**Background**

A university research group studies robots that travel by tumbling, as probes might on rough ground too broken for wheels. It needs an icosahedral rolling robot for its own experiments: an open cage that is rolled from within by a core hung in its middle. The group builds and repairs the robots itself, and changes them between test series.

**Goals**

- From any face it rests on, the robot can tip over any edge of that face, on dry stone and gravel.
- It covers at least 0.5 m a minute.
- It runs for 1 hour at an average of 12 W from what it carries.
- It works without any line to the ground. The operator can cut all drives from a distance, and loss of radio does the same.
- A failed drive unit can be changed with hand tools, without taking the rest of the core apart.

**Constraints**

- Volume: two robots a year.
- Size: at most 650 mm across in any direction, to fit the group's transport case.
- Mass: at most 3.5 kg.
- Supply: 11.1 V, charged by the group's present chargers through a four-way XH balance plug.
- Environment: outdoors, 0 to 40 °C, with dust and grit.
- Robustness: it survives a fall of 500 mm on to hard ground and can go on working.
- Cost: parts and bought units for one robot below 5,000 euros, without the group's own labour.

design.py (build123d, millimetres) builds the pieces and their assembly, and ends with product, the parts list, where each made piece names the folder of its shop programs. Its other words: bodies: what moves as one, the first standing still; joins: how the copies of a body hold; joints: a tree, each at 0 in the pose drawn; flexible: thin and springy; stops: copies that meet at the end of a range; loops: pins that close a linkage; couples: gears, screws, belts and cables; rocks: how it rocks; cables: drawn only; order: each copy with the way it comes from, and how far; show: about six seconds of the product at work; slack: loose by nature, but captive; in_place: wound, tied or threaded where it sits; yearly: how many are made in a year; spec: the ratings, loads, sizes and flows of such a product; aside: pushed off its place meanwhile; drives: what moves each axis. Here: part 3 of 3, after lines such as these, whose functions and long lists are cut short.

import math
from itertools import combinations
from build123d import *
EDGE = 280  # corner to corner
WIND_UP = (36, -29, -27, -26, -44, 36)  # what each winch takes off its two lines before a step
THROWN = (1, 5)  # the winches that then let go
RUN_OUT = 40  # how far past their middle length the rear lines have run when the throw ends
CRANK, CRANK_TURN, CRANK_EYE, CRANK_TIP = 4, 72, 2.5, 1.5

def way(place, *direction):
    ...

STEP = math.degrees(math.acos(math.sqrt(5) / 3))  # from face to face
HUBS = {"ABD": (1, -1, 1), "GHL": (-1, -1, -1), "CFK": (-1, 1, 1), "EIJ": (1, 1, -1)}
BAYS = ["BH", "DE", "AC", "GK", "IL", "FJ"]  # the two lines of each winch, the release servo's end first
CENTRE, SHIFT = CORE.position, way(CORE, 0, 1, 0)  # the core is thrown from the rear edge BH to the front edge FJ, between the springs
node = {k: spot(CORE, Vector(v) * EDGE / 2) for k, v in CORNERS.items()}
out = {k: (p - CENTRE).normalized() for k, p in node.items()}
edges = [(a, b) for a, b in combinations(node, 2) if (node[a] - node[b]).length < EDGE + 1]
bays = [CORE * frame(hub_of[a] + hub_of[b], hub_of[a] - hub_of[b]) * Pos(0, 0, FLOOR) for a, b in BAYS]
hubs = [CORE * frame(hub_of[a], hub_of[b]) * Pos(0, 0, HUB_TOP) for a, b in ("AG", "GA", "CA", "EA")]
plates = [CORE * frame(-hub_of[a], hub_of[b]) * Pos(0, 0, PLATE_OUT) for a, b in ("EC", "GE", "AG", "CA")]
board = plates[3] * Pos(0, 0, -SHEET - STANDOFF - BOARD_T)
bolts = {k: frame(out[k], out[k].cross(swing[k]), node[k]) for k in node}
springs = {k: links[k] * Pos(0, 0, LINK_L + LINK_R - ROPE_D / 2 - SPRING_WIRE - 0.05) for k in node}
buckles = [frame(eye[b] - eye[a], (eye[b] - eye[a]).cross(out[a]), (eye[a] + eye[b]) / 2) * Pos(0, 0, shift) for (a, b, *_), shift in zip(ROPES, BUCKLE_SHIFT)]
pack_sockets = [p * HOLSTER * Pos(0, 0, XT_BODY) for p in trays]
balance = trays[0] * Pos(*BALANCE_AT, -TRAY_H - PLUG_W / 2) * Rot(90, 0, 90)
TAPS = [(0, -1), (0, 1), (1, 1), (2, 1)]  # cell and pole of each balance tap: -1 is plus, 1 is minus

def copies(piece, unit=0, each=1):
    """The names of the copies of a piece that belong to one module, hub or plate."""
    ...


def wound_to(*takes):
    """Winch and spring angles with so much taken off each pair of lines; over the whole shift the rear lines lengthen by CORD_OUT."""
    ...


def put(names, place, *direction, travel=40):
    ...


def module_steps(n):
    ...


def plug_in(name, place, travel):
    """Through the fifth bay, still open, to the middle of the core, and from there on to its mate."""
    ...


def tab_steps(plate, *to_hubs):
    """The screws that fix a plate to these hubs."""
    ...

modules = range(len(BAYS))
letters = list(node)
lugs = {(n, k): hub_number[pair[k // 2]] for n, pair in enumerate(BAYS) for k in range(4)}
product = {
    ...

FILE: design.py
    # Corners and tubes stand spread in a jig, and all sixty sockets are closed together, a little at a time, while the epoxy is wet; here only the corners spread
    # The six harnesses and the pack's are plugged into the board before its plate goes on. The pack's is dead until it is plugged on to the cells, through the open bays. Each module is plugged in from outside, last.
    # A module comes out by its plug, its two cords and four screws; the plates stay screwed to the hubs. The cells' plugs are reached through the bays.
    # New cords or a new drag ring: take off the encoder's cup, unscrew the magnet's holder, punch the drum's pin out through the guard, draw the shaft and push out the cord pin.
    "order": [
        {"put": copies("Corner", each=len(node))},
        {"put": copies("Tube", each=len(edges)), "from": [0, 0, 1], "travel": 3 * EDGE, "aside": {f"Corner-{n + 1}": out[k] * EDGE for n, k in enumerate(letters)}},
        *[put([f"{piece}-{n + 1}"], bolts[k], 0, 0, side) for n, k in enumerate(letters) for piece, side in (("Eye bolt", -1), ("Corner washer", 1), ("Corner nut", 1))],
        *[step for n in modules for step in module_steps(n)],
        *[{"group": f"hub {n + 1}", "steps": [{"put": [f"Hub block-{n + 1}"]}, put(copies("Cap insert", n, 3), hubs[n], 0, 0, 1),
                                              *[put([f"Foot insert-{4 * m + k + 1}"], bays[m], 0, 0, 1) for (m, k), hub in lugs.items() if hub == n]]} for n in range(4)],
        *[{"group": f"cap {n + 1}", "steps": [{"put": [f"Hub cap-{n + 1}"]}, put([f"Guide eye-{letters.index(k) + 1}" for k in names], hubs[n], 0, 0, 1)]} for n, names in enumerate(HUBS)],
        *[{"group": f"plate {n + 1}", "steps": [{"put": [f"Cell plate-{n + 1}"]}, *[put([f"{piece}-{n + 1}"], plates[n], 0, 0, -1) for piece in ("Cell pad", "Cell", "Cell tray")],
                                                {"put": copies("Cell tie", n, 3), "in_place": "tied"}, {"put": [f"Cross tie-{n + 1}"], "in_place": "tied"}, put([f"Cell plug-{n + 1}"], pack_sockets[n], 0, 0, 1),
                                                *[put(["Charge socket-1"], plates[0], 0, 0, 1), put(["Balance socket-1"], plates[0], 0, 0, -1)] * (n == 0)]} for n in range(3)],
        *[{"group": f"pack socket {n + 1}", "steps": [{"put": [f"Pack socket-{n + 1}"]}, put([f"Tap fuse-{k + 1}" for k, tap in enumerate(TAPS) if tap[0] == n], pack_sockets[n], 0, 0, 1)]} for n in range(3)],
        {"group": "plate 4", "steps": [{"put": ["Board plate-1"]}, put(copies("Standoff", each=4), board, 0, 0, -1), put(copies("Plate screw", each=4), board, 0, 0, 1),
                                       put(["Controller board-1"], board, 0, 0, -1), put(copies("Board screw", each=4), board, 0, 0, -1)]},
        {"group": "plate 2 on hub 4", "steps": [{"put": ["@plate 2"]}, put(["@hub 4"], plates[1], 0, 0, -1), *tab_steps(1, 3)]},
        {"group": "core", "steps": [
            {"put": ["@plate 1"]}, *[step for n in range(3) for step in (put([f"@hub {n + 1}"], plates[0], 0, 0, -1), *tab_steps(0, n))],
            put(["@plate 2 on hub 4"], plates[1], 0, 0, 1, travel=80), *tab_steps(1, 0, 2),
            *[step for n in (2, 3) for step in (put([f"@plate {n + 1}"], plates[n], 0, 0, 1, travel=80), *tab_steps(n, *range(4)))],
            *[plug_in(f"@pack socket {n + 1}", pack_sockets[n], 10) for n in range(3)], plug_in("Balance plug-1", balance, 4.5),
            *[step for n in modules for step in ({"put": [f"@module {n + 1}"], "path": [way(bays[n], 0, 4.4, 1.3), way(bays[n], 0, 0, 70)]},
                                                 *[put(copies(piece, n, each), bays[n], 0, 0, 1) for piece, each in (("Foot screw", 2), ("Fender", 1), ("Fender screw", 2))],
                                                 {"put": copies("Module plug", n), "path": [way(bays[n], 0, 5, 0), way(bays[n], -18, 0, 24)]})],
            *[step for n in range(4) for step in (put([f"@cap {n + 1}"], hubs[n], 0, 0, 1), put(copies("Cap screw", n, 3), hubs[n], 0, 0, 1))]]},
        put(["@core"], hubs[0], 0, 0, 1, travel=350),
        *[step for n, p in enumerate(buckles) for step in ({"put": [f"Turnbuckle-{n + 1}"], "from": CENTRE - p.position, "travel": 40},
                                                           *[{"put": copies(piece, n, 2), "in_place": "threaded"} for piece in ("Thimble eye", "Cotter ring")])],
        *[step for n, k in enumerate(letters) for step in (put([f"Spring-{n + 1}"], springs[k], 1, 0, 0), *[{"put": [f"{piece}-{n + 1}"], "in_place": "threaded"} for piece in ("Rope link", "Ferrule")])],
    ],
    "show": [
        {"move": wound_to(*WIND_UP), "seconds": 1.8},  # the rear and front winches stretch their springs, and the others pay out
        {"move": {f"release {n}": CRANK_TURN for n in THROWN}, "seconds": 0.2},
        {"move": wound_to(-RUN_OUT, *WIND_UP[1:]), "seconds": 0.4},  # the rear drum runs out against its drag, and the front springs throw the core
        {"move": {"rock": -STEP}, "seconds": 1},  # the cage tips over its front edge
        {"move": {f"release {n}": 0 for n in THROWN}, "seconds": 0.3},
        {"move": wound_to(*[0] * len(BAYS)), "seconds": 1.8},  # the core is drawn back to the middle
        *[{"move": {f"release {n + 1}": angle for n in modules if n + 1 not in THROWN}, "seconds": 0.25} for angle in (CRANK_TURN, 0)],  # the other releases, which throw on other steps
    ],
    "spec": {"grams": 3000, "volts": 11.1, "watts": 12, "run_hours": 1, "use": "outdoor", "celsius": [0, 40], "drop_mm": 500},
}
